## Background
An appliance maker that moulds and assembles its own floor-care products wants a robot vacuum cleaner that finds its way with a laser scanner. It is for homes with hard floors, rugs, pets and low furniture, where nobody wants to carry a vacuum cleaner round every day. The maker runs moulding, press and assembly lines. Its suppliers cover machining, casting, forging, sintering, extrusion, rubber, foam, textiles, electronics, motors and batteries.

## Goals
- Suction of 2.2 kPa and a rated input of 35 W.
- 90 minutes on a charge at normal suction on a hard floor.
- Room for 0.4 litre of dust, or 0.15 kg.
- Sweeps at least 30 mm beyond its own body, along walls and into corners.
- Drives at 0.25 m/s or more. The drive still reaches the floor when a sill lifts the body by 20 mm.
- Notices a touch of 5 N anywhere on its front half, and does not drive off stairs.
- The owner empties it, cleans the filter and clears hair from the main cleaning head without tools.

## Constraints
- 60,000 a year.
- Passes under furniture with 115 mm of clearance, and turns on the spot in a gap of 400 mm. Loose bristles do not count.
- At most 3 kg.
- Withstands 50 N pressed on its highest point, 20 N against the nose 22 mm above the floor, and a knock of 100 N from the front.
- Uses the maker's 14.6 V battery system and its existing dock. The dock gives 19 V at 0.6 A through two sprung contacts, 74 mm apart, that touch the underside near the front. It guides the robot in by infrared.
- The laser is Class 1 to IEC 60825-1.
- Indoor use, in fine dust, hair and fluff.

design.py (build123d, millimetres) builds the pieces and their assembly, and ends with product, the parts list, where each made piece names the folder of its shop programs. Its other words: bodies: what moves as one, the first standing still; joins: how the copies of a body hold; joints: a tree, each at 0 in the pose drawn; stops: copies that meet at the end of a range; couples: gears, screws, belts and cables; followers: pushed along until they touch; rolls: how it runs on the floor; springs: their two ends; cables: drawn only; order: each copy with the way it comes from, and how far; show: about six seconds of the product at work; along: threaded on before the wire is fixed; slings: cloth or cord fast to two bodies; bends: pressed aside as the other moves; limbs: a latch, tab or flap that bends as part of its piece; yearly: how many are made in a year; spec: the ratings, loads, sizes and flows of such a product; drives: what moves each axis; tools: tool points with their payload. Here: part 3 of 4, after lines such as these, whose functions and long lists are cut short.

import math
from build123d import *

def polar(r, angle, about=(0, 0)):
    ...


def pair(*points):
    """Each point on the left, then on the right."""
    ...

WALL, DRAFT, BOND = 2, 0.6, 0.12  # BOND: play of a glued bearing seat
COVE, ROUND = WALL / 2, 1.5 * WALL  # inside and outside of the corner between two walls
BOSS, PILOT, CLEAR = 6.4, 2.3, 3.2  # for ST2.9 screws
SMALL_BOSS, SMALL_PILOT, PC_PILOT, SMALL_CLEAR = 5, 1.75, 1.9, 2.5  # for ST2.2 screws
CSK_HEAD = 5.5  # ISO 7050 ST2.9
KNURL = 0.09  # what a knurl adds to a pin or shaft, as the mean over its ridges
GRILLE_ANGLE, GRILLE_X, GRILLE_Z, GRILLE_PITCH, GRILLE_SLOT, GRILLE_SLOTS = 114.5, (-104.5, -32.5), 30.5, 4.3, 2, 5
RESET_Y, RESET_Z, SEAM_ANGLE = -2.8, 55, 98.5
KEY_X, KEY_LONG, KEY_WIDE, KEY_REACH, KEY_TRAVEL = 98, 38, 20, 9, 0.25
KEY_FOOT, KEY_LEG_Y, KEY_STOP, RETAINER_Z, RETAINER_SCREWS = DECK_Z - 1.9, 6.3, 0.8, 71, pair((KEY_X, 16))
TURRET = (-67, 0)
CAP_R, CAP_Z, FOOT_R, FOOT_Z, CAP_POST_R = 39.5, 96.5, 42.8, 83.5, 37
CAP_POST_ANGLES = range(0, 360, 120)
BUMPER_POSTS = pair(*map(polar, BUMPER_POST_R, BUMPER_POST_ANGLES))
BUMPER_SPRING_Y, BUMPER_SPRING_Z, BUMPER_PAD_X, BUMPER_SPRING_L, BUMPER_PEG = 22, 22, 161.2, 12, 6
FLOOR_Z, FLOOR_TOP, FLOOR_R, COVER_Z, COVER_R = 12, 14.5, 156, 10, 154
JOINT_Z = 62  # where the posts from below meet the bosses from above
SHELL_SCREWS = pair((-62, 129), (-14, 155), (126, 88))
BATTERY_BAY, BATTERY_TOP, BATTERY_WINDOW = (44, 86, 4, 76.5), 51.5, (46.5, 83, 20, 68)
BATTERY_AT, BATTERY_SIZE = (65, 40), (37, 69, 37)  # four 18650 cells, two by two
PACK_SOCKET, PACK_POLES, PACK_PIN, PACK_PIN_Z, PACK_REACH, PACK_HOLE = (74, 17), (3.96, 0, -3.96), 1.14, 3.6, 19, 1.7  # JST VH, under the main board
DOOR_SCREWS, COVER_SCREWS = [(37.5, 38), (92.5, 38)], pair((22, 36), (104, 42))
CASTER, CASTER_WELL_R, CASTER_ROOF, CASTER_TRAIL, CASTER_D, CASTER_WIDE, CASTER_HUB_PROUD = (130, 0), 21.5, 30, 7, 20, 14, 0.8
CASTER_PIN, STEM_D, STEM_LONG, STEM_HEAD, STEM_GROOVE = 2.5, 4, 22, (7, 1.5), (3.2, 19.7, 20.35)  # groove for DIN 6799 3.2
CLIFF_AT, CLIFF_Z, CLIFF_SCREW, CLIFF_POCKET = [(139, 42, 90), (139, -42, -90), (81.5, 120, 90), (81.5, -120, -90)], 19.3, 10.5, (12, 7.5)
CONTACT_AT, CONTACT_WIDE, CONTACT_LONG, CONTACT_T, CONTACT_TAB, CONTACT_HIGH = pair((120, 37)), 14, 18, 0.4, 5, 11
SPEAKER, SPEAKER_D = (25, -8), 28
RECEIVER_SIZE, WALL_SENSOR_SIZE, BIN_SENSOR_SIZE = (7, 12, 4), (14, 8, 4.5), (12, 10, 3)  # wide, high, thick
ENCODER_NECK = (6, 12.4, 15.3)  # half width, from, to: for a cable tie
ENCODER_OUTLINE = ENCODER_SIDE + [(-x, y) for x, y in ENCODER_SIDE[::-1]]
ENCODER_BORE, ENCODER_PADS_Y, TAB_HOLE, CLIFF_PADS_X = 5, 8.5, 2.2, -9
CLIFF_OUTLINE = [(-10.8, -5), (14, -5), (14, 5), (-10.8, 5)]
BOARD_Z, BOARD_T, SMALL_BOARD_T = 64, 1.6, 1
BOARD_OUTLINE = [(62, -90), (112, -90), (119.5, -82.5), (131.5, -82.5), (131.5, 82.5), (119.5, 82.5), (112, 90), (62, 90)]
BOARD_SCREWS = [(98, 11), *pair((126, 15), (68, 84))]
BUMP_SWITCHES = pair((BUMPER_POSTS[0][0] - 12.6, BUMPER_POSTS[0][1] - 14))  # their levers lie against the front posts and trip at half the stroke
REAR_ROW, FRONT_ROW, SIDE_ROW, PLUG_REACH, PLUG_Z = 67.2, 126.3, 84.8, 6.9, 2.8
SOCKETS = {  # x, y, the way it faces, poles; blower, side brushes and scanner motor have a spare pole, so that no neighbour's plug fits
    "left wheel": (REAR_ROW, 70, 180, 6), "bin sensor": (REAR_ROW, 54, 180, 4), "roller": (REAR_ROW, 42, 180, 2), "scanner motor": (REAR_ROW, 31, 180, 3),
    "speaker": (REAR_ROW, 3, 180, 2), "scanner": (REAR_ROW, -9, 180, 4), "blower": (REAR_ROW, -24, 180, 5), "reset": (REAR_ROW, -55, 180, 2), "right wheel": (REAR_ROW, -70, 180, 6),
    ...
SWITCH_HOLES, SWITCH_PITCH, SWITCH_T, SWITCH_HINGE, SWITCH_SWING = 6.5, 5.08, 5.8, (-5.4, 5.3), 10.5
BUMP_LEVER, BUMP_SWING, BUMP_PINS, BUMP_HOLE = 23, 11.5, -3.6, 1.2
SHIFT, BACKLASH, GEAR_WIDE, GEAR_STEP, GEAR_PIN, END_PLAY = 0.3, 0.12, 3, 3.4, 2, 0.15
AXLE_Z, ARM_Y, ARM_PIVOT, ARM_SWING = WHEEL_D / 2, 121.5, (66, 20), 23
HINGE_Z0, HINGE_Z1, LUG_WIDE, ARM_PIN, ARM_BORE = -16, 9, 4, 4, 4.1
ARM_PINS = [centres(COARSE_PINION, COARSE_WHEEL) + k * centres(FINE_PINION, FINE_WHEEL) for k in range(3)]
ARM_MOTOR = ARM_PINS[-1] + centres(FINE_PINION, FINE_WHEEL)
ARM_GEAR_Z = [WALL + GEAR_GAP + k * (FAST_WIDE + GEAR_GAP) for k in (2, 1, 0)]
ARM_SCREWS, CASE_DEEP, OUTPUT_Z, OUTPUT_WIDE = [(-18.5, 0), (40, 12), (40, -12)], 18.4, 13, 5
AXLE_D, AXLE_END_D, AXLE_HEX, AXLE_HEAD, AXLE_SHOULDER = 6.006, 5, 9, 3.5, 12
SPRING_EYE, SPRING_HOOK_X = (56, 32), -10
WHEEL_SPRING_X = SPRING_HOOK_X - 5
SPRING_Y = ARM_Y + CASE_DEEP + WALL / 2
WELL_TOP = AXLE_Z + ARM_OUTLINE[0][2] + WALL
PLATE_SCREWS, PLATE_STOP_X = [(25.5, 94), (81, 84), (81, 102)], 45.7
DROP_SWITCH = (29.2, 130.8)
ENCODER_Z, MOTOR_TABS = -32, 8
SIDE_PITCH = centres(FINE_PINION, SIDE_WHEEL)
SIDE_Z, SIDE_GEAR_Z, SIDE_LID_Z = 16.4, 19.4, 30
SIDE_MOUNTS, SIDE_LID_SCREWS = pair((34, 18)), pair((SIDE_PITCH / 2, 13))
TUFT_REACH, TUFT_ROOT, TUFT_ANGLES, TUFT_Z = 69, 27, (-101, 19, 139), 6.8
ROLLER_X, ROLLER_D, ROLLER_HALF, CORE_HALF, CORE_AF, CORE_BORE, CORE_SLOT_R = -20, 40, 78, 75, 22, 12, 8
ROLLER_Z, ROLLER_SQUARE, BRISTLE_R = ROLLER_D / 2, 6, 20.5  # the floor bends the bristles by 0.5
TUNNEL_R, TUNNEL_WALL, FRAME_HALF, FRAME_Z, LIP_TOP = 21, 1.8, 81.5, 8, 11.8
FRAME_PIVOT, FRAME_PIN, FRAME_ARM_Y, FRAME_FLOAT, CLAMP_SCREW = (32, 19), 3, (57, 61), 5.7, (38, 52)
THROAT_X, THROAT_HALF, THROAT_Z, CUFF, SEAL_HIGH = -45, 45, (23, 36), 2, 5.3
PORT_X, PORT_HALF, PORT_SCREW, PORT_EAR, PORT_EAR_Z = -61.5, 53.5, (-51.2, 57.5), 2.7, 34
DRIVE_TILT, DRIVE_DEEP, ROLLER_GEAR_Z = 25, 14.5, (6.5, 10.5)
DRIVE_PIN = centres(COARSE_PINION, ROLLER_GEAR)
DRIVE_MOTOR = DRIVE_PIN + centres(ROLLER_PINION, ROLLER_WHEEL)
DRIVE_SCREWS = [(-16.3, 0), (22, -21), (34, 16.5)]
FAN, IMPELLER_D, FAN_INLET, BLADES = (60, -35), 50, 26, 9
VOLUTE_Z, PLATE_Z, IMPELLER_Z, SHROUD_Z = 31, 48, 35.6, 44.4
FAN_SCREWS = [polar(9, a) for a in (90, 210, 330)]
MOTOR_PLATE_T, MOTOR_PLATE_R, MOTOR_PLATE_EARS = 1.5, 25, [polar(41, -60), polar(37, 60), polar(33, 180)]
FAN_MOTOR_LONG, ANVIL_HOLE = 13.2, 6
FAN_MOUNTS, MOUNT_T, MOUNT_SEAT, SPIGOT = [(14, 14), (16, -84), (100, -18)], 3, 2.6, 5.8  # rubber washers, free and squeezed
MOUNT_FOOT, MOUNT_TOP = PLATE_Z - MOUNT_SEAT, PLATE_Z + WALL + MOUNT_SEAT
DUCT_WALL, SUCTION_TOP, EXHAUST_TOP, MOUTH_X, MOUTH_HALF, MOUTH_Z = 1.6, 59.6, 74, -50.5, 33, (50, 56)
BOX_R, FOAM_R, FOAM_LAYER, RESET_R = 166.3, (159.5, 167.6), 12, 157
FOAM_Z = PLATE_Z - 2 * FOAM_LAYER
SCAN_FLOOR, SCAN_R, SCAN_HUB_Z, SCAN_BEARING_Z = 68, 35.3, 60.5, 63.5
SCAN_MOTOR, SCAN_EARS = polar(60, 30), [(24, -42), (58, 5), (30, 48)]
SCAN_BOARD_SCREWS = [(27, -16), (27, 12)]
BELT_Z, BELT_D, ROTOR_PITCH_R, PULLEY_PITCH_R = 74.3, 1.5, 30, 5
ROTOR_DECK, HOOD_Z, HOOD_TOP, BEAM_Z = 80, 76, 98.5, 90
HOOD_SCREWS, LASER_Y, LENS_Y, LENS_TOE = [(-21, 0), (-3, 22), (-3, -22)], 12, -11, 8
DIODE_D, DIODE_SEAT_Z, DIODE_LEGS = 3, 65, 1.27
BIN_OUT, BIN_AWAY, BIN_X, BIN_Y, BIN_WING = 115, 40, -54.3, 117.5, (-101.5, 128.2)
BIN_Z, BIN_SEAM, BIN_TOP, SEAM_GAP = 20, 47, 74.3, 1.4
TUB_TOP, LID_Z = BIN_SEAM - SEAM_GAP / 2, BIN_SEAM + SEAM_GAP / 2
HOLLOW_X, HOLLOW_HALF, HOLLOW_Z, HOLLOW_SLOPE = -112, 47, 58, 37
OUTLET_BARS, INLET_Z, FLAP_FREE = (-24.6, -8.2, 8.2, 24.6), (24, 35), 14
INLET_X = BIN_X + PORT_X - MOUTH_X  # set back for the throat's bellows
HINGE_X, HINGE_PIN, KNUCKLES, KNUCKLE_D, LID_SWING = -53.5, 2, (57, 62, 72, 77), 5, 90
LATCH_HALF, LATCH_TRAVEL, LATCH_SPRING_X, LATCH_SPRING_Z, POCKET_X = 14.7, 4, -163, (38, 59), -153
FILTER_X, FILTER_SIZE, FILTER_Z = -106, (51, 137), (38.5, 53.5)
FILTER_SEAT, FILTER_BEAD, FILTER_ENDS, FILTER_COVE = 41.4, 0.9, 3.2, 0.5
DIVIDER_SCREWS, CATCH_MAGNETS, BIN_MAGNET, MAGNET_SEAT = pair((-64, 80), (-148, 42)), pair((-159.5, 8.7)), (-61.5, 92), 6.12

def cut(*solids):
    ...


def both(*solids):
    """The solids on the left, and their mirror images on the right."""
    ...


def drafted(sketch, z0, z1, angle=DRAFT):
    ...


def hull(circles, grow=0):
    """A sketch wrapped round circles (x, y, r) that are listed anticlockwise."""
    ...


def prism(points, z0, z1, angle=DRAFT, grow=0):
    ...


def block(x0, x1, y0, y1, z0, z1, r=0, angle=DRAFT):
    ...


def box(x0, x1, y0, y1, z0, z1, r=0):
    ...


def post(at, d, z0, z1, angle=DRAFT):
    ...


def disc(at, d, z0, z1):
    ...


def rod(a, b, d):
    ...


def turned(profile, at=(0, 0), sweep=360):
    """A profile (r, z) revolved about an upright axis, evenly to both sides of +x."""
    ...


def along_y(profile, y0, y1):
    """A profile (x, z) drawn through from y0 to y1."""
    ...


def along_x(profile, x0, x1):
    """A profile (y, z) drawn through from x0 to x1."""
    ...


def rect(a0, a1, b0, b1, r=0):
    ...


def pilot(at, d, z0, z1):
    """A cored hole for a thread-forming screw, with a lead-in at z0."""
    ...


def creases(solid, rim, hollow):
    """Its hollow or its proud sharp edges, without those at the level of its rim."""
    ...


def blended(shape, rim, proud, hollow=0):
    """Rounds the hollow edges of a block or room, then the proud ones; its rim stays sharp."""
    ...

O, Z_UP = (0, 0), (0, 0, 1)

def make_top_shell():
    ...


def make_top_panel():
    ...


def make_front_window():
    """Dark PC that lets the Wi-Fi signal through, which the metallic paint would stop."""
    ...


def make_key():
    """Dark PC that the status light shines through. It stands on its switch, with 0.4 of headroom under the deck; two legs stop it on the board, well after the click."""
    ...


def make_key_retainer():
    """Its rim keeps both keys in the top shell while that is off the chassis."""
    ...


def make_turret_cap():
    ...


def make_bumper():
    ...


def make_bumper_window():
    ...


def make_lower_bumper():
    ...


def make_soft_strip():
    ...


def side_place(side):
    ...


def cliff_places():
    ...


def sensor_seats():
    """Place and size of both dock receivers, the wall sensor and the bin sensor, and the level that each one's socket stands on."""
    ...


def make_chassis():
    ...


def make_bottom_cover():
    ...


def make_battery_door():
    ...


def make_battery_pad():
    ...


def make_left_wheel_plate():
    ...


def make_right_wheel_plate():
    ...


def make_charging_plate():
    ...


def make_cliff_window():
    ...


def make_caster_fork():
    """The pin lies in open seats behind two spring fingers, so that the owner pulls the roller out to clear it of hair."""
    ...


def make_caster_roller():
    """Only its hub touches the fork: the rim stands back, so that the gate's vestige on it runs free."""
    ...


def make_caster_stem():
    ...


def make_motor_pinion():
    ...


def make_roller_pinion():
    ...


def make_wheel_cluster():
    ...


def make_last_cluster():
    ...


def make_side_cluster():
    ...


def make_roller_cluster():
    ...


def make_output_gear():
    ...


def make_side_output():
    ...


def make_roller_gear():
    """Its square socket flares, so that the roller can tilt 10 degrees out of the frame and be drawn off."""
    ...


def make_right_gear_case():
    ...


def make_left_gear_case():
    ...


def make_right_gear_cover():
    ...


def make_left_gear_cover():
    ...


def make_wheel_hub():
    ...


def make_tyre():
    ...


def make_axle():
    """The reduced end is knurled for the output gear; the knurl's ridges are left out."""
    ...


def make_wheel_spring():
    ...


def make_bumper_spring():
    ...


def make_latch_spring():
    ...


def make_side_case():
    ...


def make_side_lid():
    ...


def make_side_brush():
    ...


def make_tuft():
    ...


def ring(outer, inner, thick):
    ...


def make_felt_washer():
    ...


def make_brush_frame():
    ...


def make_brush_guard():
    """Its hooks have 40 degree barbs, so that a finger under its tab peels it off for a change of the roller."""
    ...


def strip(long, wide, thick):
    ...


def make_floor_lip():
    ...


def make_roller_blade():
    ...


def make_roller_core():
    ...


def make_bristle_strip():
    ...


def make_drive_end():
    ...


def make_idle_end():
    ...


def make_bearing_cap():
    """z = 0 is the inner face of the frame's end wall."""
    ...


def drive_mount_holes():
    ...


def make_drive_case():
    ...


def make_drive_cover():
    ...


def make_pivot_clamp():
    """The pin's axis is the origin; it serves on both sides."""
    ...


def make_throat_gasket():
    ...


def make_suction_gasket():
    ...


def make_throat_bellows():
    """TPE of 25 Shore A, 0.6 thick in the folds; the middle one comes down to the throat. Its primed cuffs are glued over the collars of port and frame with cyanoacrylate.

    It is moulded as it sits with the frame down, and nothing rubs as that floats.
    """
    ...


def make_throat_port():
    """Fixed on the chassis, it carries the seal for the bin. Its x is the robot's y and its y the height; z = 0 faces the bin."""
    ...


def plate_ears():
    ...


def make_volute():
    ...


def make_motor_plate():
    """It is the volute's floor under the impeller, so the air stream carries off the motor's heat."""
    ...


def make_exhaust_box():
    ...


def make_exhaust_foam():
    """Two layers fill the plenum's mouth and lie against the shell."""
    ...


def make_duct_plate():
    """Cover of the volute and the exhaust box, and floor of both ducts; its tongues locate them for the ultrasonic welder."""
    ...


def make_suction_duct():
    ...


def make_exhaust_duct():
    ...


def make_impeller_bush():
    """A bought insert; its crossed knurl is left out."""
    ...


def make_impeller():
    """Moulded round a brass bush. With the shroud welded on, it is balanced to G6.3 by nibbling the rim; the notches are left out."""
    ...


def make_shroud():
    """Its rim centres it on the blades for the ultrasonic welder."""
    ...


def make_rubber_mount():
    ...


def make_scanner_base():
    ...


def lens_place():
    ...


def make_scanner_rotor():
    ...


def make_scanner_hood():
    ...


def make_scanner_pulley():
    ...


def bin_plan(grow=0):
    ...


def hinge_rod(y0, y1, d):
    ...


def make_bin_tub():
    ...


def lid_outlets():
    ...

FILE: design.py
def latch_window(x=-175):
    return along_x([(-LATCH_HALF - 0.5, LID_Z - 1), (LATCH_HALF + 0.5, LID_Z - 1), (LATCH_HALF + 0.3, 70, 2), (-LATCH_HALF - 0.3, 70, 2)], x, -165)


def make_bin_lid():
    a, b, c, d = KNUCKLES
    ceiling, divider = BIN_TOP - WALL, LID_Z + WALL

    def hollow(grow, z):
        return block(HOLLOW_X - grow, 0, -HOLLOW_HALF - grow, HOLLOW_HALF + grow, BIN_TOP, z, 25 + grow, HOLLOW_SLOPE)

    with BuildPart() as lid:
        add(drafted(bin_plan(), LID_Z, BIN_TOP))
        room = drafted(bin_plan(-WALL), LID_Z, ceiling)
        guide = block(-175, POCKET_X + WALL, -LATCH_HALF - 4.6, LATCH_HALF + 4.6, ceiling, divider) + box(-180, POCKET_X + 8, -30, 30, ceiling, BIN_TOP)
        cut(blended(hollow(0, HOLLOW_Z), BIN_TOP, COVE), blended(room - hollow(2.5, HOLLOW_Z - WALL), LID_Z, COVE) - blended(guide, BIN_TOP, 0, COVE))
        cut(block(-175, -159, -LATCH_HALF - 0.5, LATCH_HALF + 0.5, divider, ceiling) & room, block(-160.4, POCKET_X, -LATCH_HALF - 2.6, LATCH_HALF + 2.6, divider, ceiling))  # the latch's guide
        cut(*both(block(-175, -162.4, LATCH_HALF + 2.3, LATCH_HALF + 6, divider, ceiling) & room), latch_window(), box(-166.3, -156.7, -LATCH_HALF - 0.3, LATCH_HALF + 0.3, ceiling - 1, BIN_TOP))
        add([post(p, SMALL_BOSS + 0.4, ceiling, divider) for p in DIVIDER_SCREWS])
        cut(*lid_outlets(), *hinge_rod(a - 0.3, b + 0.3, KNUCKLE_D + 0.6), *hinge_rod(c - 0.3, d + 0.3, KNUCKLE_D + 0.6), *[pilot(p, PC_PILOT, divider, divider + 17) for p in DIVIDER_SCREWS])
        add(hinge_rod(b + 0.3, c - 0.3, KNUCKLE_D) + both(along_y([(BIN_X - 1.5, BIN_SEAM + 1), (HINGE_X + 2, BIN_SEAM + 1), (BIN_X - 1.5, BIN_SEAM + 5)], b + 0.3, c - 0.3)))
        cut(*hinge_rod(b, c, HINGE_PIN + 0.2))
    return lid.part


def filter_block(grow, z0, z1, angle=DRAFT, ends=0):
    long, wide = FILTER_SIZE[0] / 2 + grow, FILTER_SIZE[1] / 2 + grow + ends
    return block(FILTER_X - long, FILTER_X + long, -wide, wide, z0, z1, max(2 + grow, 0.5), angle)


def make_bin_divider():
    top, cup = LID_Z + WALL, (LATCH_SPRING_X, 0)
    with BuildPart() as divider:
        add(drafted(bin_plan(-WALL - 0.2), LID_Z, top, 0))
        fillet([divider.edges().filter_by(Axis.Z).sort_by(Axis.Y)[tip] for tip in (0, -1)], COVE)
        add(filter_block(2.4, LID_Z, FILTER_SEAT + FILTER_BEAD, ends=FILTER_ENDS))
        fillet(creases(divider.solid(), top, True).filter_by(Plane.XY), COVE)
        add(filter_block(1.6, FILTER_SEAT + FILTER_BEAD, FILTER_SEAT, 0, FILTER_ENDS))  # a bead 1 wide presses the filter's gasket by 30 %
        cut(filter_block(0.6, FILTER_SEAT, FILTER_SEAT + FILTER_BEAD, 0, FILTER_ENDS))
        cut(box(-175, -167.1, -LATCH_HALF - 0.5, LATCH_HALF + 0.5, LID_Z, top))
        add([post(cup, 8.1, LID_Z, LATCH_SPRING_Z[0] - 1.5), *[post(p, 8.8, LID_Z, TUB_TOP - 2) for p in CATCH_MAGNETS], Pos(*BIN_MAGNET) * block(-1.5, 4.5, -4.6, 4.6, top, top + 5, 1)])
        cut(filter_block(0.15, FILTER_SEAT, top, ends=FILTER_ENDS), post(cup, 5.6, top, LATCH_SPRING_Z[0]), *[disc(p, SMALL_CLEAR, LID_Z, top) for p in DIVIDER_SCREWS])
        cut(*[disc(p, MAGNET_SEAT, TUB_TOP - 2, TUB_TOP + 1) for p in CATCH_MAGNETS], Pos(*BIN_MAGNET) * box(0, 3.05, -MAGNET_SEAT / 2, MAGNET_SEAT / 2, top, top + 5))  # the last magnet stands on edge, a pole toward the bin sensor
    return divider.part


def make_bin_gasket():
    with BuildPart() as gasket:
        add(drafted(bin_plan(-0.2), 0, 2, 0))
        cut(drafted(bin_plan(-5.7), 0, 2, 0) - box(-175, POCKET_X + 4, -LATCH_HALF - 4.5, LATCH_HALF + 4.5, 0, 2, 2), box(-175, POCKET_X + 0.5, -LATCH_HALF - 0.5, LATCH_HALF + 0.5, 0, 2, 1))
        cut(*both(box(HINGE_X - 3.2, HINGE_X, KNUCKLES[0] - 0.5, KNUCKLES[3] + 0.5, 0, 2, 0.5)))
    return gasket.part


def make_bin_latch():
    """Moulded on its side: its y is the height and its z the width. The hook's back stays in the lid's slot, which guides it."""
    shelf, foot = LATCH_SPRING_Z[1], LID_Z + WALL + LATCH_TRAVEL
    button = [(-168.9, 50.6), (-167.4, 50.6), (-167.2, shelf), (-159, shelf), (-159, shelf + 3), (-168.9, shelf + 2.5, 1.5)]
    hook = [(-166, BIN_TOP - 1.6), (-160, BIN_TOP - 1.6), (-160, 70), (-158, 70), (-158, BIN_TOP - 1), (-157, BIN_TOP), (-163, BIN_TOP + LATCH_TRAVEL), (-166, BIN_TOP + LATCH_TRAVEL)]
    stem = [(-160, foot), (POCKET_X - 0.4, foot), (POCKET_X - 0.4, foot + WALL), (-158, foot + WALL), (-158, BIN_TOP - 2 * WALL), (POCKET_X - 0.4, BIN_TOP - 2 * WALL), (POCKET_X - 0.4, BIN_TOP - WALL), (-160, BIN_TOP - WALL)]
    with BuildPart() as latch:
        add([prism(profile, 0, way * half) for profile, half in ((button, LATCH_HALF), (hook, LATCH_HALF), (stem, LATCH_HALF + 2)) for way in (1, -1)])
        add(rod((LATCH_SPRING_X, shelf - 4, 0), (LATCH_SPRING_X, shelf + 1, 0), 3.4))
    return latch.part


def filter_catches():
    """Two spring arms whose 45 degree barbs hold 25 N on the divider and let go under a pull on the tab."""
    y, root, seat = FILTER_SIZE[1] / 2 + FILTER_ENDS, FILTER_Z[0] + 1.5, LID_Z + WALL
    arm = [(y - 1.3, root), (y, root), (y - 0.1, seat - 0.32), (y + 0.8, seat + 0.58), (y + 0.8, seat + 1), (y - 0.3, seat + 3.3), (y - 1.1, seat + 3.3)]
    return both(along_x(arm, FILTER_X - 6, FILTER_X + 6))


def make_filter_frame():
    (long, wide), (low, top) = FILTER_SIZE, FILTER_Z
    with BuildPart() as frame:
        add([filter_block(0, low, top), filter_block(2.5, low, low + 1.5, ends=FILTER_ENDS)])
        fillet(creases(frame.solid(), low, True), FILTER_COVE)
        add(filter_catches())
        add(block(FILTER_X - long / 2 - 11, FILTER_X, -10, 10, low, low + 1.5, 3))  # pull tab
        cut(filter_block(-1.5, low, top - 1.5))
        with BuildSketch(Plane.XY.offset(top)):
            with Locations((FILTER_X, 0)):
                with GridLocations((long - 2) / 2, (wide - 2) / 4, 2, 4):
                    Rectangle((long - 2) / 2 - 2.5, (wide - 2) / 4 - 2.5)
        extrude(amount=-WALL, mode=Mode.SUBTRACT)
    return frame.part


def make_filter_pleats():
    (long, wide), top = FILTER_SIZE, FILTER_Z[1] - 1.5
    with BuildPart() as pack:
        add(filter_block(-1.7, top - 10, top, 0))
        cut(*[along_y([(x - 1.2, z), (x + 1.2, z), (x, z + deep)], 3 - wide / 2, wide / 2 - 3) for k in range(-6, 7) for x, z, deep in ((FILTER_X + 3.3 * k - 0.8, top, -9), (FILTER_X + 3.3 * k + 0.85, top - 10, 9))])
    return pack.part


def make_filter_gasket():
    """Soft microcellular polyurethane, 18 kPa at 30 %: 7 N on the bead."""
    with BuildPart() as gasket:
        add(filter_block(2.5, 0, 2, 0, FILTER_ENDS))
        cut(filter_block(FILTER_COVE, 0, 2, 0, FILTER_ENDS))
    return gasket.part


def make_filter_foam():
    with BuildPart() as foam:
        add(filter_block(-1.5, 0, 3, 0))
    return foam.part


def make_inlet_flap():
    return strip(2 * THROAT_HALF + 4, FLAP_FREE + 5, 0.5)


# Circuit boards
def make_main_board():
    with BuildPart() as board:
        add(prism(BOARD_OUTLINE, 0, BOARD_T, 0))
        cut(*[disc(p, CLEAR, 0, BOARD_T) for p in BOARD_SCREWS], *[disc((PACK_SOCKET[0] + x, PACK_SOCKET[1]), PACK_HOLE, 0, BOARD_T) for x in PACK_POLES])
        cut(*[disc((x + BUMP_PINS, y + k * SWITCH_PITCH), BUMP_HOLE, 0, BOARD_T) for x, y in BUMP_SWITCHES for k in (-1, 0, 1)])
    return board.part


def make_encoder_board():
    with BuildPart() as board:
        add(prism(ENCODER_OUTLINE, 0, SMALL_BOARD_T, 0))
        cut(disc(O, ENCODER_BORE, 0, SMALL_BOARD_T), *[disc((x, 0), TAB_HOLE, 0, SMALL_BOARD_T) for x in (MOTOR_TABS, -MOTOR_TABS)])
    return board.part


def make_cliff_board():
    with BuildPart() as board:
        add(prism(CLIFF_OUTLINE, 0, SMALL_BOARD_T, 0))
        cut(disc((CLIFF_SCREW, 0), SMALL_CLEAR, 0, SMALL_BOARD_T))
    return board.part


# Bought parts
def pan_screw(d, long, head, high, pointed=True):
    tip = [(0.1 * d, -long), (d / 2, 0.8 * d - long)] if pointed else [(d / 2 - 0.25, -long), (d / 2, 0.25 - long)]
    with BuildPart() as screw:
        add(turned([(0, -long), *tip, (d / 2, 0), (head / 2, 0), (head / 2, high, 0.5 * high), (0, high)]))
        cut(*[Rot(0, 0, a) * box(-0.26 * head, 0.26 * head, -0.1 * d, 0.1 * d, 0.35 * high, high) for a in (0, 90)])
    return screw.part


def make_countersunk_screw():
    """ISO 7050 ST2.9 x 9.5; the head's top is z = 0."""
    with BuildPart() as screw:
        add(turned([(0, -9.5), (0.3, -9.5), (1.45, -7.2), (1.45, -1.3), (CSK_HEAD / 2, 0), (0, 0)]))
        cut(*[Rot(0, 0, a) * box(-1.4, 1.4, -0.3, 0.3, -1, 0) for a in (0, 90)])
    return screw.part


def dowel(d, long):
    with BuildPart() as pin:
        Cylinder(d / 2, long, align=(Align.CENTER, Align.CENTER, Align.MIN))
        chamfer(pin.edges().filter_by(GeomType.CIRCLE), d / 10)
    return pin.part


def knurled_pin(d, long, grip):
    """For a hole of size d in plastic; the knurl stands up round the end at z = 0."""
    with BuildPart() as pin:
        add([dowel(d, long), disc(O, d + KNURL, 0.5, grip)])
    return pin.part

def bearing(inner, outer, wide):
    """Inner and outer ring."""
    split = inner + 0.32 * (outer - inner)
    return ring(split, inner, wide), ring(outer, split + 0.04, wide)


def make_e_clip():
    with BuildPart() as clip:
        add(ring(7, 3.2, 0.6))
        cut(box(0, 4, -1.35, 1.35, 0, 1))
    return clip.part


def motor_can(d, long, boss, boss_high, shaft, screws, thread, tabs):
    """The front face is z = 0 and the shaft points up."""
    with BuildPart() as can:
        add(turned([(0, boss_high), (boss / 2, boss_high), (boss / 2, 0), (d / 2, 0, 0.9), (d / 2, 2.5 - long), (d / 2 - 0.5, 2.5 - long), (d / 2 - 0.5, -long), (3, -long), (3, -long - 1.2), (0, -long - 1.2)]))
        add([box(x - 0.2, x + 0.2, -1, 1, -long - tabs, -long) for x in (MOTOR_TABS, -MOTOR_TABS)])
        cut(disc(O, shaft + 0.04, -long - 2, boss_high), disc(O, 0.72 * d + 0.6, 3.5 - long, -4), *[disc(p, thread, -3.5, 0) for p in screws])
    return can.part


def motor_rotor(d, long, shaft, front, rear=0, knurled=True):
    """The shaft's end is knurled for a plastic gear or pulley."""
    with BuildPart() as rotor:
        add([Pos(0, 0, -long - rear) * dowel(shaft, long + rear + front), disc(O, 0.72 * d, 3.7 - long, -4.2)])
        if knurled:
            add(disc(O, shaft + KNURL, front - 5.4, front - 0.4))
    return rotor.part


def make_blower_motor():
    """The shaft's rear end lies open in the driver board: an anvil backs it while the impeller is pressed on, and spares the bearings."""
    with BuildPart() as motor:
        add(turned([(0, 1.5), (4, 1.5), (4, 0), (15, 0, 1), (15, -12), (19, -12), (19, -FAN_MOTOR_LONG), (0, -FAN_MOTOR_LONG)]))
        add(box(15.5, 19.5, -5, 5, -12, -7.5))  # socket on the driver board
        cut(disc(O, 3.04, -12, 1.5), disc(O, ANVIL_HOLE, -FAN_MOTOR_LONG, -12), disc(O, 22.2, -10.5, -4), *[disc(p, 2.5, -3.5, 0) for p in FAN_SCREWS])
    return motor.part


def switch_case(way=0):
    """With solder lugs, or with pins bent to one side for a board."""
    middle = SWITCH_T / 2
    pin = [box(-0.45, 0.45, BUMP_PINS - 0.2, -1.5, middle - 0.2, middle + 0.2), box(-0.45, 0.45, BUMP_PINS - 0.2, BUMP_PINS + 0.2, middle, middle + way * 6)] if way else [box(-0.5, 0.5, -5, -1.5, 0, 0.4)]
    with BuildPart() as case:
        add([box(-6.4, 6.4, -1.5, 5, 0, SWITCH_T, 0.4), *[Pos(x, 0) * s for x in (-SWITCH_PITCH, 0, SWITCH_PITCH) for s in pin]])
        cut(*[disc((s * SWITCH_HOLES / 2, 0), 2, 0, SWITCH_T) for s in (1, -1)], disc(SWITCH_HINGE, 1.3, 1.2, SWITCH_T - 1.2), box(-2.75, -0.25, 2.2, 5, 2.05, 3.75))
    return case.part


def switch_lever(long):
    with BuildPart() as lever:
        add([disc(SWITCH_HINGE, 1.2, 1.3, SWITCH_T - 1.3), Location((*SWITCH_HINGE, 0), (0, 0, 12.5)) * box(0, long, -0.15, 0.15, 1.3, SWITCH_T - 1.3), rod((-1.5, 4, SWITCH_T / 2), (-1.5, 6.1, SWITCH_T / 2), 1.6)])
    return lever.part


def make_tact_case():
    with BuildPart() as case:
        add([box(-3, 3, -3, 3, 0, 3.5), *[box(x - 0.35, x + 0.35, -4.5, 4.5, 0, 0.3) for x in (2.25, -2.25)]])
        cut(disc(O, 3.6, 2, 3.5), disc(O, 4.6, 2 - KEY_TRAVEL, 3))
    return case.part


def make_tact_stem():
    with BuildPart() as stem:
        add([disc(O, 3.5, 2, 7), disc(O, 4.5, 2, 3)])
    return stem.part


def socket(poles):
    """JST PH, side entry, surface mount; its mouth faces x."""
    with BuildPart() as header:
        add([box(-1.6, 4.4, -poles - 1.95, poles + 1.95, 0, 5.5), *[box(-4.2, -1.6, y - 0.25, y + 0.25, 0, 0.4) for y in range(1 - poles, poles, 2)]])
        cut(box(-0.4, 5, -poles - 0.9, poles + 0.9, PLUG_Z - 1.9, PLUG_Z + 1.9), box(1.4, 5, -0.8, 0.8, PLUG_Z, 6))
    return header.part


def plug(poles):
    with BuildPart() as housing:
        add([box(-0.4, PLUG_REACH, -poles - 0.9, poles + 0.9, PLUG_Z - 1.9, PLUG_Z + 1.9), box(1.4, PLUG_REACH, -0.8, 0.8, PLUG_Z, 5.5)])  # the rib keys it
        add(box(PLUG_REACH - 1, PLUG_REACH, -poles - 1.5, poles + 1.5, PLUG_Z - 1.9, PLUG_Z + 1.9))
    return housing.part


def make_battery():
    long, wide, high = BATTERY_SIZE
    with BuildPart() as pack:
        add(along_y(rect(-long / 2, long / 2, 0, high, 9), -wide / 2, wide / 2))
    return pack.part


def pack_pins(x0, x1):
    return [box(x0, x1, y - PACK_PIN / 2, y + PACK_PIN / 2, PACK_PIN_Z - PACK_PIN / 2, PACK_PIN_Z + PACK_PIN / 2) for y in PACK_POLES]


def make_battery_socket():
    """JST VH, side entry; its pins point along x, beside the tongue that keys and locks the plug."""
    half = PACK_PIN / 2
    with BuildPart() as header:
        add([box(4, 7.2, -5.9, 5.9, 0, 7), box(4, 13.4, -3, 3, 7, 8.5), *pack_pins(-half, 13.4), *[box(-half, half, y - half, y + half, -3.4, PACK_PIN_Z) for y in PACK_POLES]])
    return header.part


def make_battery_plug():
    with BuildPart() as housing:
        add([box(7.2, PACK_REACH, -5.9, 5.9, 0.3, 6.9), *both(box(7.2, PACK_REACH, 3.1, 4.5, 6.9, 8.5))])
        cut(*pack_pins(7, 15))
    return housing.part


def make_diode():
    """The 3 mm case of LED and photodiode; it looks along z, and its flange ends at z = 0."""
    r = DIODE_D / 2
    with BuildPart() as diode:
        add([turned([(0, -1), (r + 0.4, -1), (r + 0.4, 0), (r, 0), (r, 4.2, r - 0.1), (0, 4.2)]), *[box(-0.25, 0.25, y - 0.25, y + 0.25, -3.5, -1) for y in (DIODE_LEGS, -DIODE_LEGS)]])
    return diode.part


def make_cable_tie():
    """Drawn tight round the encoder board's neck and its wires."""
    half, low, high = ENCODER_NECK
    with BuildPart() as tie:
        add([box(-half - 1, half + 1, low + 0.2, high - 0.2, -1, SMALL_BOARD_T + 1.9), box(half - 3, half + 1, low - 0.4, high + 0.4, SMALL_BOARD_T + 1.9, SMALL_BOARD_T + 5.4)])
        cut(box(-half, half, low, high, 0, SMALL_BOARD_T + 0.9))
    return tie.part


def make_speaker():
    with BuildPart() as speaker:
        add(turned([(12, 0), (SPEAKER_D / 2, 0), (SPEAKER_D / 2, 1.5), (11, 2.6), (6.75, 2.6), (6.75, 5), (0, 5), (0, 1), (5, 1.6), (12, 0.6)]))
    return speaker.part


def sensor_module(wide, high, thick, eyes=()):
    """Its back is x = 0 and its foot z = 0; it looks along x."""
    with BuildPart() as module:
        add([box(0, thick, -wide / 2, wide / 2, 0, high), *[rod((thick, y, 0.65 * high), (thick + 1.2, y, 0.65 * high), 3.6) for y in eyes]])
    return module.part


def make_laser():
    with BuildPart() as laser:
        add(rod((6, 0, 0), (23, 0, 0), 6))
        cut(rod((22, 0, 0), (23, 0, 0), 3))
    return laser.part


def make_line_camera():
    with BuildPart() as camera:
        add([rod((0, 0, 0), (16, 0, 0), 12), box(-3, 0, -7, 7, -5, 5), box(-4.2, -3, -7, 14, -8, 6.5)])
        cut(rod((15, 0, 0), (16, 0, 0), 8))
    return camera.part


def make_scanner_board():
    """With its socket, and the slotted light barrier that reads the rotor's teeth."""
    z = SCAN_FLOOR - 5
    with BuildPart() as board:
        add([box(18.6, 38, -20, 16, z, z + 1, 1), box(33, 38, -6, 4, z - 2.8, z), box(18.8, 26.4, -2.2, 2.2, z + 1, 76.5)])
        cut(box(21.1, 24.1, -3, 3, 72, 77), *[disc(p, SMALL_CLEAR, z, z + 1) for p in SCAN_BOARD_SCREWS])
    return board.part


def make_belt():
    outline = [(0, 0, ROTOR_PITCH_R), (*SCAN_MOTOR, PULLEY_PITCH_R)]
    path = hull(outline).wires()[0]
    with BuildPart() as belt:
        with BuildSketch(Plane(path @ 0, z_dir=path % 0)):
            Circle(BELT_D / 2)
        sweep(path=path)
    return belt.part


# Places
FLIP = Rot(180, 0, 0)
ARMS = [Location(Plane((0, side * ARM_Y, AXLE_Z), x_dir=(1, 0, 0), z_dir=(0, side, 0))) for side in (1, -1)]
ENCODERS = [arm * Pos(ARM_MOTOR, 0, ENCODER_Z) * FLIP * Rot(0, 0, turn) for arm, turn in zip(ARMS, (0, 180))]
SIDES = [side_place(1), side_place(-1)]
TILT_X, TILT_Z = polar(1, DRIVE_TILT)
DRIVE = Location(Plane((ROLLER_X, FRAME_HALF, ROLLER_Z), x_dir=(TILT_X, 0, TILT_Z), z_dir=(0, 1, 0)))
ROLLER = DRIVE * Pos(0, 0, -FRAME_HALF)
IDLE = Location(Plane.XZ.shift_origin((ROLLER_X, 0, ROLLER_Z))) * Pos(0, 0, FRAME_HALF - WALL)
SCANNER, BIN, GRILLE = Pos(*TURRET), Pos(-BIN_OUT, 0), Rot(0, 0, -GRILLE_ANGLE)
FACING_X, ALONG_Y = Location(Plane.YZ), Rot(-90, 0, 0)
FLAP = BIN * Pos(INLET_X - WALL, 0, TUB_TOP) * Rot(0, DRAFT, 0) * FACING_X * Pos(0, -23.3, -0.5)
ROOF, EYE_Z, BOARD_TOP = WELL_TOP + WALL, AXLE_Z + SPRING_EYE[1], BOARD_Z + BOARD_T
SWITCHES = [
    Location(Plane((*DROP_SWITCH, ROOF + SWITCH_T), x_dir=(0, 1, 0), z_dir=(0, 0, -1))),
    Location((DROP_SWITCH[0], -DROP_SWITCH[1], ROOF), (0, 0, -90)),
    Location(Plane((*BUMP_SWITCHES[0], BOARD_TOP + SWITCH_T), x_dir=(0, 1, 0), z_dir=(0, 0, -1))),
    Location((*BUMP_SWITCHES[1], BOARD_TOP), (0, 0, -90)),
]
PACK_PORT = Location(Plane((*PACK_SOCKET, BOARD_Z), x_dir=(0, 1, 0), z_dir=(0, 0, -1)))
SENSORS = [place for place, _, _ in sensor_seats()]
PORTS = {name: Location((x, y, BOARD_TOP), (0, 0, heading)) for name, (x, y, heading, _) in SOCKETS.items()}
BY_POLES = {poles: [name for name in SOCKETS if SOCKETS[name][3] == poles] for poles in range(2, 7)}
BLOWER = Location((*FAN, VOLUTE_Z - MOTOR_PLATE_T), (0, 0, 120))
TACTS = [Pos(KEY_X - KEY_REACH, 0, BOARD_TOP), Pos(KEY_X + KEY_REACH, 0, BOARD_TOP), GRILLE * Pos(RESET_R, RESET_Y, RESET_Z) * FACING_X]

if __name__ == "__main__":
    screw, long_screw = pan_screw(2.9, 9.5, 5.5, 2.4), pan_screw(2.9, 13, 5.5, 2.4)
    small_screw, short_screw = pan_screw(2.2, 9.5, 4.2, 1.8), pan_screw(2.2, 6.5, 4.2, 1.8)
    m2, m25, short_m25, m3 = pan_screw(2, 5, 4, 1.6, False), pan_screw(2.5, 5, 5, 2.1, False), pan_screw(2.5, 4, 5, 2.1, False), pan_screw(3, 5, 5.6, 2.4, False)
    wheel_inner, wheel_outer = bearing(6, 13, 5)
    drive_inner, drive_outer = bearing(12, 21, 5)
    idle_inner, idle_outer = bearing(3, 7, 3)
    scan_inner, scan_outer = bearing(20, 32, 7)
    face_holes = [(0, 8.5), (0, -8.5)]
    wheel_motor, wheel_rotor = motor_can(24.4, 30.8, 6.4, 1.5, 2, face_holes, 3, 4), motor_rotor(24.4, 30.8, 2, 8, 6.2)
    flat_motor, flat_rotor = motor_can(24.4, 12.3, 6, 1.2, 2, face_holes, 2, 2.5), motor_rotor(24.4, 12.3, 2, 8)
    roller_motor, roller_rotor = motor_can(27.7, 37.8, 10, 2, 2.3, [(0, 8), (0, -8)], 2.5, 4), motor_rotor(27.7, 37.8, 2.3, 12)
    key, csk, motor_pinion, felt, magnet = make_key(), make_countersunk_screw(), make_motor_pinion(), make_felt_washer(), dowel(6, 3)
    wheel_cluster, last_cluster, output_gear, side_cluster, side_output = make_wheel_cluster(), make_last_cluster(), make_output_gear(), make_side_cluster(), make_side_output()
    hub, tyre, axle, encoder, wheel_spring = make_wheel_hub(), make_tyre(), make_axle(), make_encoder_board(), make_wheel_spring()
    side_case, side_lid, side_brush, tuft = make_side_case(), make_side_lid(), make_side_brush(), make_tuft()
    blade, bristles, clamp, mount = make_roller_blade(), make_bristle_strip(), make_pivot_clamp(), make_rubber_mount()
    switch, lever, long_lever, tact, stem = switch_case(), switch_lever(10.8), switch_lever(BUMP_LEVER), make_tact_case(), make_tact_stem()
    cliff, cliff_window, contact, bumper_spring = make_cliff_board(), make_cliff_window(), make_charging_plate(), make_bumper_spring()
    sockets, plugs = {poles: socket(poles) for poles in BY_POLES}, {poles: plug(poles) for poles in BY_POLES}
    arm_pin, frame_pin, hinge_pin = knurled_pin(ARM_PIN, 32, 3.2), knurled_pin(FRAME_PIN, 14, 4), knurled_pin(HINGE_PIN, 20, 4.5)
    receiver, encoder_magnet, large_washer, tie = sensor_module(*RECEIVER_SIZE, [0]), ring(10, 2, 2), ring(9, 3.2, 0.8), make_cable_tie()
    exhaust_foam = make_exhaust_foam()
    assembly = Compound(children=[
        Location() * make_chassis(),  # Chassis-1
        Location() * make_top_shell(),  # Top shell-1
        *[Pos(*p, JOINT_Z - WALL) * FLIP * long_screw for p in SHELL_SCREWS],  # Shell screw
        Location() * make_top_panel(),  # Top panel-1
        Location() * make_front_window(),  # Front window-1
        *[Location((KEY_X, 0, 0), (0, 0, turn)) * key for turn in (180, 0)],  # Key
        Location() * make_key_retainer(),  # Key retainer-1
        *[Pos(*p, RETAINER_Z) * FLIP * short_screw for p in RETAINER_SCREWS],  # Retainer screw
        SCANNER * make_turret_cap(),  # Turret cap-1
        *[SCANNER * Pos(*polar(CAP_POST_R, a), FOOT_Z - WALL) * FLIP * small_screw for a in CAP_POST_ANGLES],  # Cap screw
        Location() * make_bumper(),  # Bumper-1
        Location() * make_bumper_window(),  # Bumper window-1
        Location() * make_lower_bumper(),  # Lower bumper-1
        Location() * make_soft_strip(),  # Soft strip-1
        *[Pos(*p, JOINT_Z - WALL) * FLIP * small_screw for p in BUMPER_POSTS],  # Bumper screw
        *[Pos(*p, BUMPER_SPRING_Z) * FACING_X * bumper_spring for p in pair((BUMPER_PAD_X - BUMPER_SPRING_L, BUMPER_SPRING_Y))],  # Bumper spring
        Pos(*BATTERY_AT, BATTERY_TOP - BATTERY_SIZE[2]) * make_battery(),  # Battery-1
        PACK_PORT * make_battery_socket(),  # Battery socket-1
        PACK_PORT * make_battery_plug(),  # Battery plug-1
        Pos(*BATTERY_AT, FLOOR_Z) * make_battery_pad(),  # Battery pad-1
        Location() * make_battery_door(),  # Battery door-1
        *[Pos(*p, COVER_Z) * FLIP * csk for p in DOOR_SCREWS + pair(*PLATE_SCREWS) + COVER_SCREWS],  # Cover screw
        Location() * make_bottom_cover(),  # Bottom cover-1
        *[Pos(*p, COVER_Z - CONTACT_T) * contact for p in CONTACT_AT],  # Charging plate
        Location() * make_left_wheel_plate(),  # Left wheel plate-1
        Location() * make_right_wheel_plate(),  # Right wheel plate-1
        *[Pos(ARM_PIVOT[0], side * (ARM_Y + (HINGE_Z0 + HINGE_Z1) / 2 + 16), ARM_PIVOT[1]) * Rot(90 * side, 0, 0) * arm_pin for side in (1, -1)],  # Arm pin
        ARMS[0] * make_left_gear_case(),  # Left gear case-1
        ARMS[1] * make_right_gear_case(),  # Right gear case-1
        ARMS[0] * make_left_gear_cover(),  # Left gear cover-1
        ARMS[1] * make_right_gear_cover(),  # Right gear cover-1
        *[arm * Pos(*p, CASE_DEEP + WALL) * small_screw for arm in ARMS for p in ARM_SCREWS],  # Case screw
        *[arm * Pos(ARM_MOTOR, 0) * wheel_motor for arm in ARMS],  # Wheel motor
        *[arm * Pos(ARM_MOTOR, 0) * wheel_rotor for arm in ARMS],  # Wheel rotor
        *[arm * Pos(ARM_MOTOR, y, WALL) * m3 for arm in ARMS for _, y in face_holes],  # Wheel motor screw
        *[place * encoder for place in ENCODERS],  # Encoder board
        *[place * tie for place in ENCODERS],  # Cable tie
        *[arm * Pos(ARM_MOTOR, 0, ENCODER_Z - 4.8) * encoder_magnet for arm in ARMS],  # Encoder magnet
        *[arm * Pos(ARM_MOTOR, 0, ARM_GEAR_Z[2] - 0.1) * motor_pinion for arm in ARMS],  # Motor pinion
        *[arm * Pos(x, 0, 1.2) * dowel(GEAR_PIN, 18) for arm in ARMS for x in ARM_PINS],  # Gear pin
        *[arm * Pos(ARM_PINS[k], 0, ARM_GEAR_Z[k]) * wheel_cluster for arm in ARMS for k in (2, 1)],  # Wheel cluster
        *[arm * Pos(ARM_PINS[0], 0, ARM_GEAR_Z[0]) * last_cluster for arm in ARMS],  # Last cluster
        *[arm * Pos(0, 0, OUTPUT_Z) * output_gear for arm in ARMS],  # Output gear
        *[arm * Pos(0, 0, z) * wheel_inner for arm in ARMS for z in (0, AXLE_SHOULDER - 5)],  # Wheel bearing inner
        *[arm * Pos(0, 0, z) * wheel_outer for arm in ARMS for z in (0, AXLE_SHOULDER - 5)],  # Wheel bearing outer
        *[arm * axle for arm in ARMS],  # Axle
        *[arm * hub for arm in ARMS],  # Wheel hub
        *[arm * tyre for arm in ARMS],  # Tyre
        *[Pos(*p, EYE_Z) * FACING_X * wheel_spring for p in pair((WHEEL_SPRING_X, SPRING_Y))],  # Wheel spring
        Pos(*CASTER) * make_caster_fork(),  # Caster fork-1
        Pos(CASTER[0] - CASTER_TRAIL, 0, CASTER_D / 2) * ALONG_Y * make_caster_roller(),  # Caster roller-1
        Pos(CASTER[0] - CASTER_TRAIL, 9, CASTER_D / 2) * Rot(90, 0, 0) * dowel(CASTER_PIN, 18),  # Caster pin-1
        Pos(*CASTER, 20.5) * make_caster_stem(),  # Caster stem-1
        Pos(*CASTER, CASTER_ROOF - 0.8) * ring(9, 4.3, 0.8),  # Caster washer-1
        Pos(*CASTER, 40.2) * make_e_clip(),  # Caster clip-1
        *[side * side_case for side in SIDES],  # Side case
        *[side * side_lid for side in SIDES],  # Side lid
        *[side * Pos(*p, SIDE_LID_Z + WALL) * small_screw for side in SIDES for p in SIDE_LID_SCREWS],  # Side lid screw
        *[side * Pos(*p, SIDE_LID_Z + WALL) * screw for side in SIDES for p in SIDE_MOUNTS],  # Side drive screw
        *[side * Pos(3 * SIDE_PITCH, 0, SIDE_LID_Z + WALL) * FLIP * flat_motor for side in SIDES],  # Side motor
        *[side * Pos(3 * SIDE_PITCH, 0, SIDE_LID_Z + WALL) * FLIP * flat_rotor for side in SIDES],  # Side rotor
        *[side * Pos(3 * SIDE_PITCH, y, SIDE_LID_Z) * FLIP * m2 for side in SIDES for _, y in face_holes],  # Side motor screw
        *[side * Pos(3 * SIDE_PITCH, 0, SIDE_LID_Z - 0.3) * FLIP * motor_pinion for side in SIDES],  # Motor pinion
        *[side * Pos(k * SIDE_PITCH, 0, SIDE_Z + 1) * dowel(GEAR_PIN, 14) for side in SIDES for k in (2, 1)],  # Side pin
        *[side * Pos(k * SIDE_PITCH, 0, SIDE_GEAR_Z + GEAR_WIDE + k * GEAR_STEP) * FLIP * side_cluster for side in SIDES for k in (2, 1)],  # Side cluster
        *[side * side_output for side in SIDES],  # Side output
        *[side * Pos(0, 0, FLOOR_Z - 1) * felt for side in SIDES],  # Felt washer
        *[side * side_brush for side in SIDES],  # Side brush
        *[side * Rot(0, 0, a) * tuft for side in SIDES for a in TUFT_ANGLES],  # Tuft
        *[side * Pos(0, 0, 5.8) * FLIP * small_screw for side in SIDES],  # Brush screw
        Location() * make_brush_frame(),  # Brush frame-1
        Location() * make_brush_guard(),  # Brush guard-1
        Pos(ROLLER_X - 27.3, 0, 0.5) * FACING_X * make_floor_lip(),  # Floor lip-1
        Pos(PORT_X + WALL, 0) * FACING_X * make_throat_bellows(),  # Throat bellows-1
        Pos(PORT_X, 0) * FACING_X * make_throat_port(),  # Throat port-1
        Pos(PORT_X - SEAL_HIGH, 0) * FACING_X * make_throat_gasket(),  # Throat gasket-1
        *[Pos(*p, PORT_EAR_Z + WALL) * small_screw for p in pair(PORT_SCREW)],  # Port screw
        *[Pos(FRAME_PIVOT[0], side * FRAME_ARM_Y[1], FRAME_PIVOT[1]) * Rot(90 * side, 0, 0) * frame_pin for side in (1, -1)],  # Frame pin
        *[Pos(FRAME_PIVOT[0], y, FRAME_PIVOT[1]) * clamp for _, y in pair(CLAMP_SCREW)],  # Pivot clamp
        *[Pos(*p, FRAME_PIVOT[1] + 3.2) * screw for p in pair(CLAMP_SCREW)],  # Clamp screw
        DRIVE * make_drive_case(),  # Drive case-1
        DRIVE * make_drive_cover(),  # Drive cover-1
        *[DRIVE * Pos(*p, WALL) * screw for p in drive_mount_holes()],  # Drive case screw
        *[DRIVE * Pos(*p, DRIVE_DEEP + WALL) * small_screw for p in DRIVE_SCREWS],  # Drive cover screw
        DRIVE * Pos(DRIVE_MOTOR, 0) * roller_motor,  # Roller motor-1
        DRIVE * Pos(DRIVE_MOTOR, 0) * roller_rotor,  # Roller rotor-1
        *[DRIVE * Pos(DRIVE_MOTOR, y, WALL) * m25 for y in (8, -8)],  # Roller motor screw
        DRIVE * Pos(DRIVE_MOTOR, 0, 6.6) * make_roller_pinion(),  # Roller pinion-1
        DRIVE * Pos(DRIVE_PIN, 0, 1.3) * dowel(3, 14),  # Drive pin-1
        DRIVE * Pos(DRIVE_PIN, 0, DRIVE_DEEP - 0.6) * FLIP * make_roller_cluster(),  # Roller cluster-1
        DRIVE * make_roller_gear(),  # Roller gear-1
        DRIVE * Pos(0, 0, 1) * drive_inner,  # Drive bearing inner-1
        DRIVE * Pos(0, 0, 1) * drive_outer,  # Drive bearing outer-1
        DRIVE * Pos(0, 0, -2.6) * felt,  # Felt washer-3
        ROLLER * make_roller_core(),  # Roller core-1
        *[ROLLER * Rot(0, 0, a) * Location(Plane((CORE_SLOT_R, -1, 0), x_dir=(0, 0, 1), z_dir=(0, 1, 0))) * blade for a in (0, 120, 240)],  # Roller blade
        *[ROLLER * Rot(0, 0, a) * bristles for a in (60, 180, 300)],  # Bristle strip
        ROLLER * Pos(0, 0, CORE_HALF) * make_drive_end(),  # Drive end-1
        ROLLER * FLIP * Pos(0, 0, CORE_HALF) * make_idle_end(),  # Idle end-1
        IDLE * Pos(0, 0, -6.5) * knurled_pin(3, 10, 5),  # Idle pin-1
        IDLE * idle_inner,  # Idle bearing inner-1
        IDLE * idle_outer,  # Idle bearing outer-1
        IDLE * make_bearing_cap(),  # Bearing cap-1
        Location() * make_volute(),  # Volute-1
        Location() * make_duct_plate(),  # Duct plate-1
        Location() * make_suction_duct(),  # Suction duct-1
        Location() * make_exhaust_duct(),  # Exhaust duct-1
        Location() * make_exhaust_box(),  # Exhaust box-1
        Pos(MOUTH_X - SEAL_HIGH, 0) * FACING_X * make_suction_gasket(),  # Suction gasket-1
        BLOWER * make_blower_motor(),  # Blower motor-1
        BLOWER * motor_rotor(30, 14, 3, 13, FAN_MOTOR_LONG - 14, False),  # Blower rotor-1
        Pos(*FAN, VOLUTE_Z - MOTOR_PLATE_T) * make_motor_plate(),  # Motor plate-1
        *[Pos(*FAN, VOLUTE_Z) * Pos(*p) * short_m25 for p in FAN_SCREWS],  # Blower motor screw
        *[Pos(*p, VOLUTE_Z - MOTOR_PLATE_T) * FLIP * small_screw for p in plate_ears()],  # Motor plate screw
        Pos(*FAN, IMPELLER_Z) * make_impeller_bush(),  # Impeller bush-1
        Pos(*FAN) * make_impeller(),  # Impeller-1
        Pos(*FAN) * make_shroud(),  # Shroud-1
        *[Pos(*p, z - (MOUNT_T - MOUNT_SEAT) / 2) * mount for z in (MOUNT_FOOT, PLATE_Z + WALL) for p in FAN_MOUNTS],  # Rubber mount
        *[Pos(*p, MOUNT_TOP) * large_washer for p in FAN_MOUNTS],  # Blower washer
        *[Pos(*p, MOUNT_TOP + 0.8) * screw for p in FAN_MOUNTS],  # Blower screw
        *[Pos(0, 0, FOAM_Z + k * FOAM_LAYER) * exhaust_foam for k in (0, 1)],  # Exhaust foam
        SCANNER * make_scanner_base(),  # Scanner base-1
        *[SCANNER * Pos(*p, SCAN_FLOOR) * FLIP * screw for p in SCAN_EARS],  # Scanner screw
        SCANNER * Pos(0, 0, SCAN_BEARING_Z) * scan_inner,  # Scanner bearing inner-1
        SCANNER * Pos(0, 0, SCAN_BEARING_Z) * scan_outer,  # Scanner bearing outer-1
        SCANNER * make_scanner_rotor(),  # Scanner rotor-1
        SCANNER * make_scanner_hood(),  # Scanner hood-1
        *[SCANNER * Pos(*p, HOOD_TOP) * short_screw for p in HOOD_SCREWS],  # Hood screw
        SCANNER * Pos(0, LASER_Y, BEAM_Z) * make_laser(),  # Laser-1
        SCANNER * lens_place() * make_line_camera(),  # Line camera-1
        SCANNER * Pos(0, 0, SCAN_HUB_Z + 1.5) * ring(10.5, 6.05, 6.5),  # Sending coil-1
        SCANNER * Pos(0, 0, SCAN_BEARING_Z) * ring(15.95, 11.5, 5),  # Receiving coil-1
        SCANNER * Pos(0, 0, ROTOR_DECK) * FLIP * make_diode(),  # Data LED-1
        SCANNER * Pos(0, 0, DIODE_SEAT_Z) * make_diode(),  # Data photodiode-1
        SCANNER * Location((*SCAN_MOTOR, SCAN_FLOOR), (0, 0, 30)) * flat_motor,  # Scanner motor-1
        SCANNER * Pos(*SCAN_MOTOR, SCAN_FLOOR) * flat_rotor,  # Scanner motor rotor-1
        *[SCANNER * Pos(*polar(8.5, a, SCAN_MOTOR), SCAN_FLOOR + WALL) * m2 for a in (120, 300)],  # Scanner motor screw
        SCANNER * Pos(*SCAN_MOTOR, BELT_Z) * make_scanner_pulley(),  # Scanner pulley-1
        SCANNER * Pos(0, 0, BELT_Z) * make_belt(),  # Belt-1
        SCANNER * make_scanner_board(),  # Scanner board-1
        *[SCANNER * Pos(*p, SCAN_FLOOR - 5) * FLIP * short_screw for p in SCAN_BOARD_SCREWS],  # Scanner board screw
        BIN * make_bin_tub(),  # Bin tub-1
        BIN * make_bin_lid(),  # Bin lid-1
        BIN * make_bin_divider(),  # Bin divider-1
        *[BIN * Pos(*p, LID_Z) * FLIP * small_screw for p in DIVIDER_SCREWS],  # Divider screw
        BIN * Pos(0, 0, LID_Z - 2) * make_bin_gasket(),  # Bin gasket-1
        *[BIN * Pos(HINGE_X, side * KNUCKLES[3], BIN_SEAM) * Rot(90 * side, 0, 0) * hinge_pin for side in (1, -1)],  # Hinge pin
        BIN * Location(Plane.XZ) * make_bin_latch(),  # Bin latch-1
        BIN * Pos(LATCH_SPRING_X, 0, LATCH_SPRING_Z[0]) * make_latch_spring(),  # Latch spring-1
        BIN * make_filter_frame(),  # Filter frame-1
        BIN * make_filter_pleats(),  # Filter pleats-1
        BIN * Pos(0, 0, FILTER_Z[1] - 14.5) * make_filter_foam(),  # Filter foam-1
        BIN * Pos(0, 0, FILTER_Z[0] + 1.5) * make_filter_gasket(),  # Filter gasket-1
        FLAP * make_inlet_flap(),  # Inlet flap-1
        *[BIN * Pos(*p, z) * magnet for z in (TUB_TOP - 5, TUB_TOP - 2) for p in CATCH_MAGNETS],  # Magnet
        BIN * Pos(*BIN_MAGNET, LID_Z + WALL + 3) * FACING_X * magnet,  # Magnet-5
        Pos(0, 0, BOARD_Z) * make_main_board(),  # Main board-1
        *[Pos(*p, BOARD_TOP) * screw for p in BOARD_SCREWS],  # Board screw
        *[PORTS[name] * sockets[2] for name in BY_POLES[2]],  # Socket 2P
        *[PORTS[name] * sockets[3] for name in BY_POLES[3]],  # Socket 3P
        *[PORTS[name] * sockets[4] for name in BY_POLES[4]],  # Socket 4P
        *[PORTS[name] * sockets[5] for name in BY_POLES[5]],  # Socket 5P
        *[PORTS[name] * sockets[6] for name in BY_POLES[6]],  # Socket 6P
        *[PORTS[name] * plugs[2] for name in BY_POLES[2]],  # Plug 2P
        *[PORTS[name] * plugs[3] for name in BY_POLES[3]],  # Plug 3P
        *[PORTS[name] * plugs[4] for name in BY_POLES[4]],  # Plug 4P
        *[PORTS[name] * plugs[5] for name in BY_POLES[5]],  # Plug 5P
        *[PORTS[name] * plugs[6] for name in BY_POLES[6]],  # Plug 6P
        *[place * switch for place in SWITCHES[:2]],  # Switch
        *[place * lever for place in SWITCHES[:2]],  # Switch lever
        SWITCHES[2] * switch_case(1),  # Left bump switch-1
        SWITCHES[2] * long_lever,  # Left bump lever-1
        SWITCHES[3] * switch_case(-1),  # Right bump switch-1
        SWITCHES[3] * long_lever,  # Right bump lever-1
        *[place * tact for place in TACTS],  # Tact switch
        *[place * stem for place in TACTS],  # Tact stem
        *[place * Pos(0, 0, CLIFF_Z) * cliff for place in cliff_places()],  # Cliff board
        *[place * Pos(CLIFF_SCREW, 0, CLIFF_Z + SMALL_BOARD_T) * short_screw for place in cliff_places()],  # Cliff screw
        *[place * Pos(0, 0, FLOOR_Z - 0.5) * cliff_window for place in cliff_places()],  # Cliff window
        *[place * receiver for place in SENSORS[:2]],  # Dock receiver
        SENSORS[2] * sensor_module(*WALL_SENSOR_SIZE, [3, -3]),  # Wall sensor-1

        SENSORS[3] * sensor_module(*BIN_SENSOR_SIZE),  # Bin sensor-1
        Pos(*SPEAKER, FLOOR_TOP) * make_speaker(),  # Speaker-1
    ])


X, Y, Z = [1, 0, 0], [0, 1, 0], [0, 0, 1]
BACK, RIGHT, DOWN = [-1, 0, 0], [0, -1, 0], [0, 0, -1]
BLACK, SMOKED, POM = "#232323 plastic", "#101010 clear plastic", "acetal (POM)"


def point(place, *at):
    return [round(v, 3) for v in (place * Pos(*at)).position]


def copies(name, count, group=0):
    """The names of count copies; with group, of the next such set."""
    return [f"{name}-{group * count + k + 1}" for k in range(count)]


def made(material, finish, *names, **words):
    return {name: {"folder": name.lower().replace(" ", "_"), "material": material, "finish": finish, **words} for name in names}


def bought(what, *names, **words):
    return {name: {"bought": what, **words} for name in names}


def motor(what, can, rotor, grams, holes, thread, pitch, shaft="knurled"):
    what += f", {shaft} shaft"
    threads = [{"male": False, "d": thread, "pitch": pitch, "from": [x, y, 0], "to": [x, y, -3.5]} for x, y in holes]
    return {**bought(what, can, material="steel", finish="zinc steel", grams=grams[0], threads=threads), **bought(what, rotor, material="steel", finish="copper", grams=grams[1])}


def put(names, way, travel=40):
    return {"put": [names] if isinstance(names, str) else names, "from": way, "travel": travel}


def group(name, first, *steps):
    return {"group": name, "steps": [{"put": [first] if isinstance(first, str) else first}, *steps]}


def hinge(name, on, at, axis, **words):
    return {"name": name, "type": "hinge", "on": on, "moves": name, "at": at, "axis": axis, **words}


def slide(name, on, at, axis, travel, **words):
    return {"name": name, "type": "slide", "on": on, "moves": name, "at": at, "axis": axis, "range": [0, travel], **words}


def mesh(follows, drive, pinion, wheel, between):
    return {"follows": follows, "drive": drive, "ratio": -wheel[1] / pinion[1], "between": between}


pieces = {
    **made("ABS", BLACK, "Chassis", "Top shell", "Turret cap", "Bumper", "Lower bumper", "Bottom cover", "Battery door", "Left wheel plate", "Right wheel plate", "Brush frame", "Brush guard", "Scanner base", "Scanner rotor", "Scanner hood", "Suction duct", "Exhaust duct", "Exhaust box", "Duct plate", "Wheel hub", "Throat port", "Key retainer"),
    **made("PC-ABS", "#55585c plastic", "Left gear case", "Right gear case", "Left gear cover", "Right gear cover", "Side case", "Side lid", "Drive case", "Drive cover"),
    **made("ABS", "#3c3b3a plastic", "Bin divider", "Filter frame", "Roller core", "Drive end", "Idle end"),
    **made("ABS", "#d3d7db paint", "Top panel", "Bin latch"),
    **made("ABS", "white plastic", "Volute", "Impeller", "Shroud"),
    **made("PC", "#161616 plastic", "Front window", "Bumper window", "Key"),
    **made("PC", SMOKED, "Bin tub", "Bin lid"),
    **made("PC", "clear", "Cliff window"),
    **made(POM, "white plastic", "Wheel cluster", "Last cluster", "Output gear", "Side cluster", "Side output", "Roller cluster", "Roller gear", "Scanner pulley"),
    **made(POM, BLACK, "Caster fork", "Bearing cap", "Pivot clamp"),
    **made("PA6", "#e8e0c8 plastic", "Motor pinion", "Roller pinion"),
    **made("PA6", BLACK, "Caster roller", "Side brush"),
    **made("TPE", "#6b6b6b rubber", "Tyre"),
    **made("rubber EPDM", "black rubber", "Soft strip", "Floor lip", "Roller blade", "Rubber mount", "Inlet flap", "Throat gasket", "Suction gasket"),
    **made("TPE", "black rubber", "Throat bellows"),
    **made("foam", "#4a4a4a foam", "Battery pad", "Exhaust foam", "Filter foam"),
    **made("foam", "#9a9a9a foam", "Bin gasket", "Filter gasket"),
    **made("felt", "grey felt", "Felt washer"),
    **made("cold-heading steel C10C", "zinc steel", "Axle", "Caster stem"),
    **made("stainless steel 304", "stainless steel", "Wheel spring", "Bumper spring", "Latch spring"),
    **made("brass C260", "nickel", "Charging plate"),
    **made("aluminium 5052-H32", "aluminium", "Motor plate"),
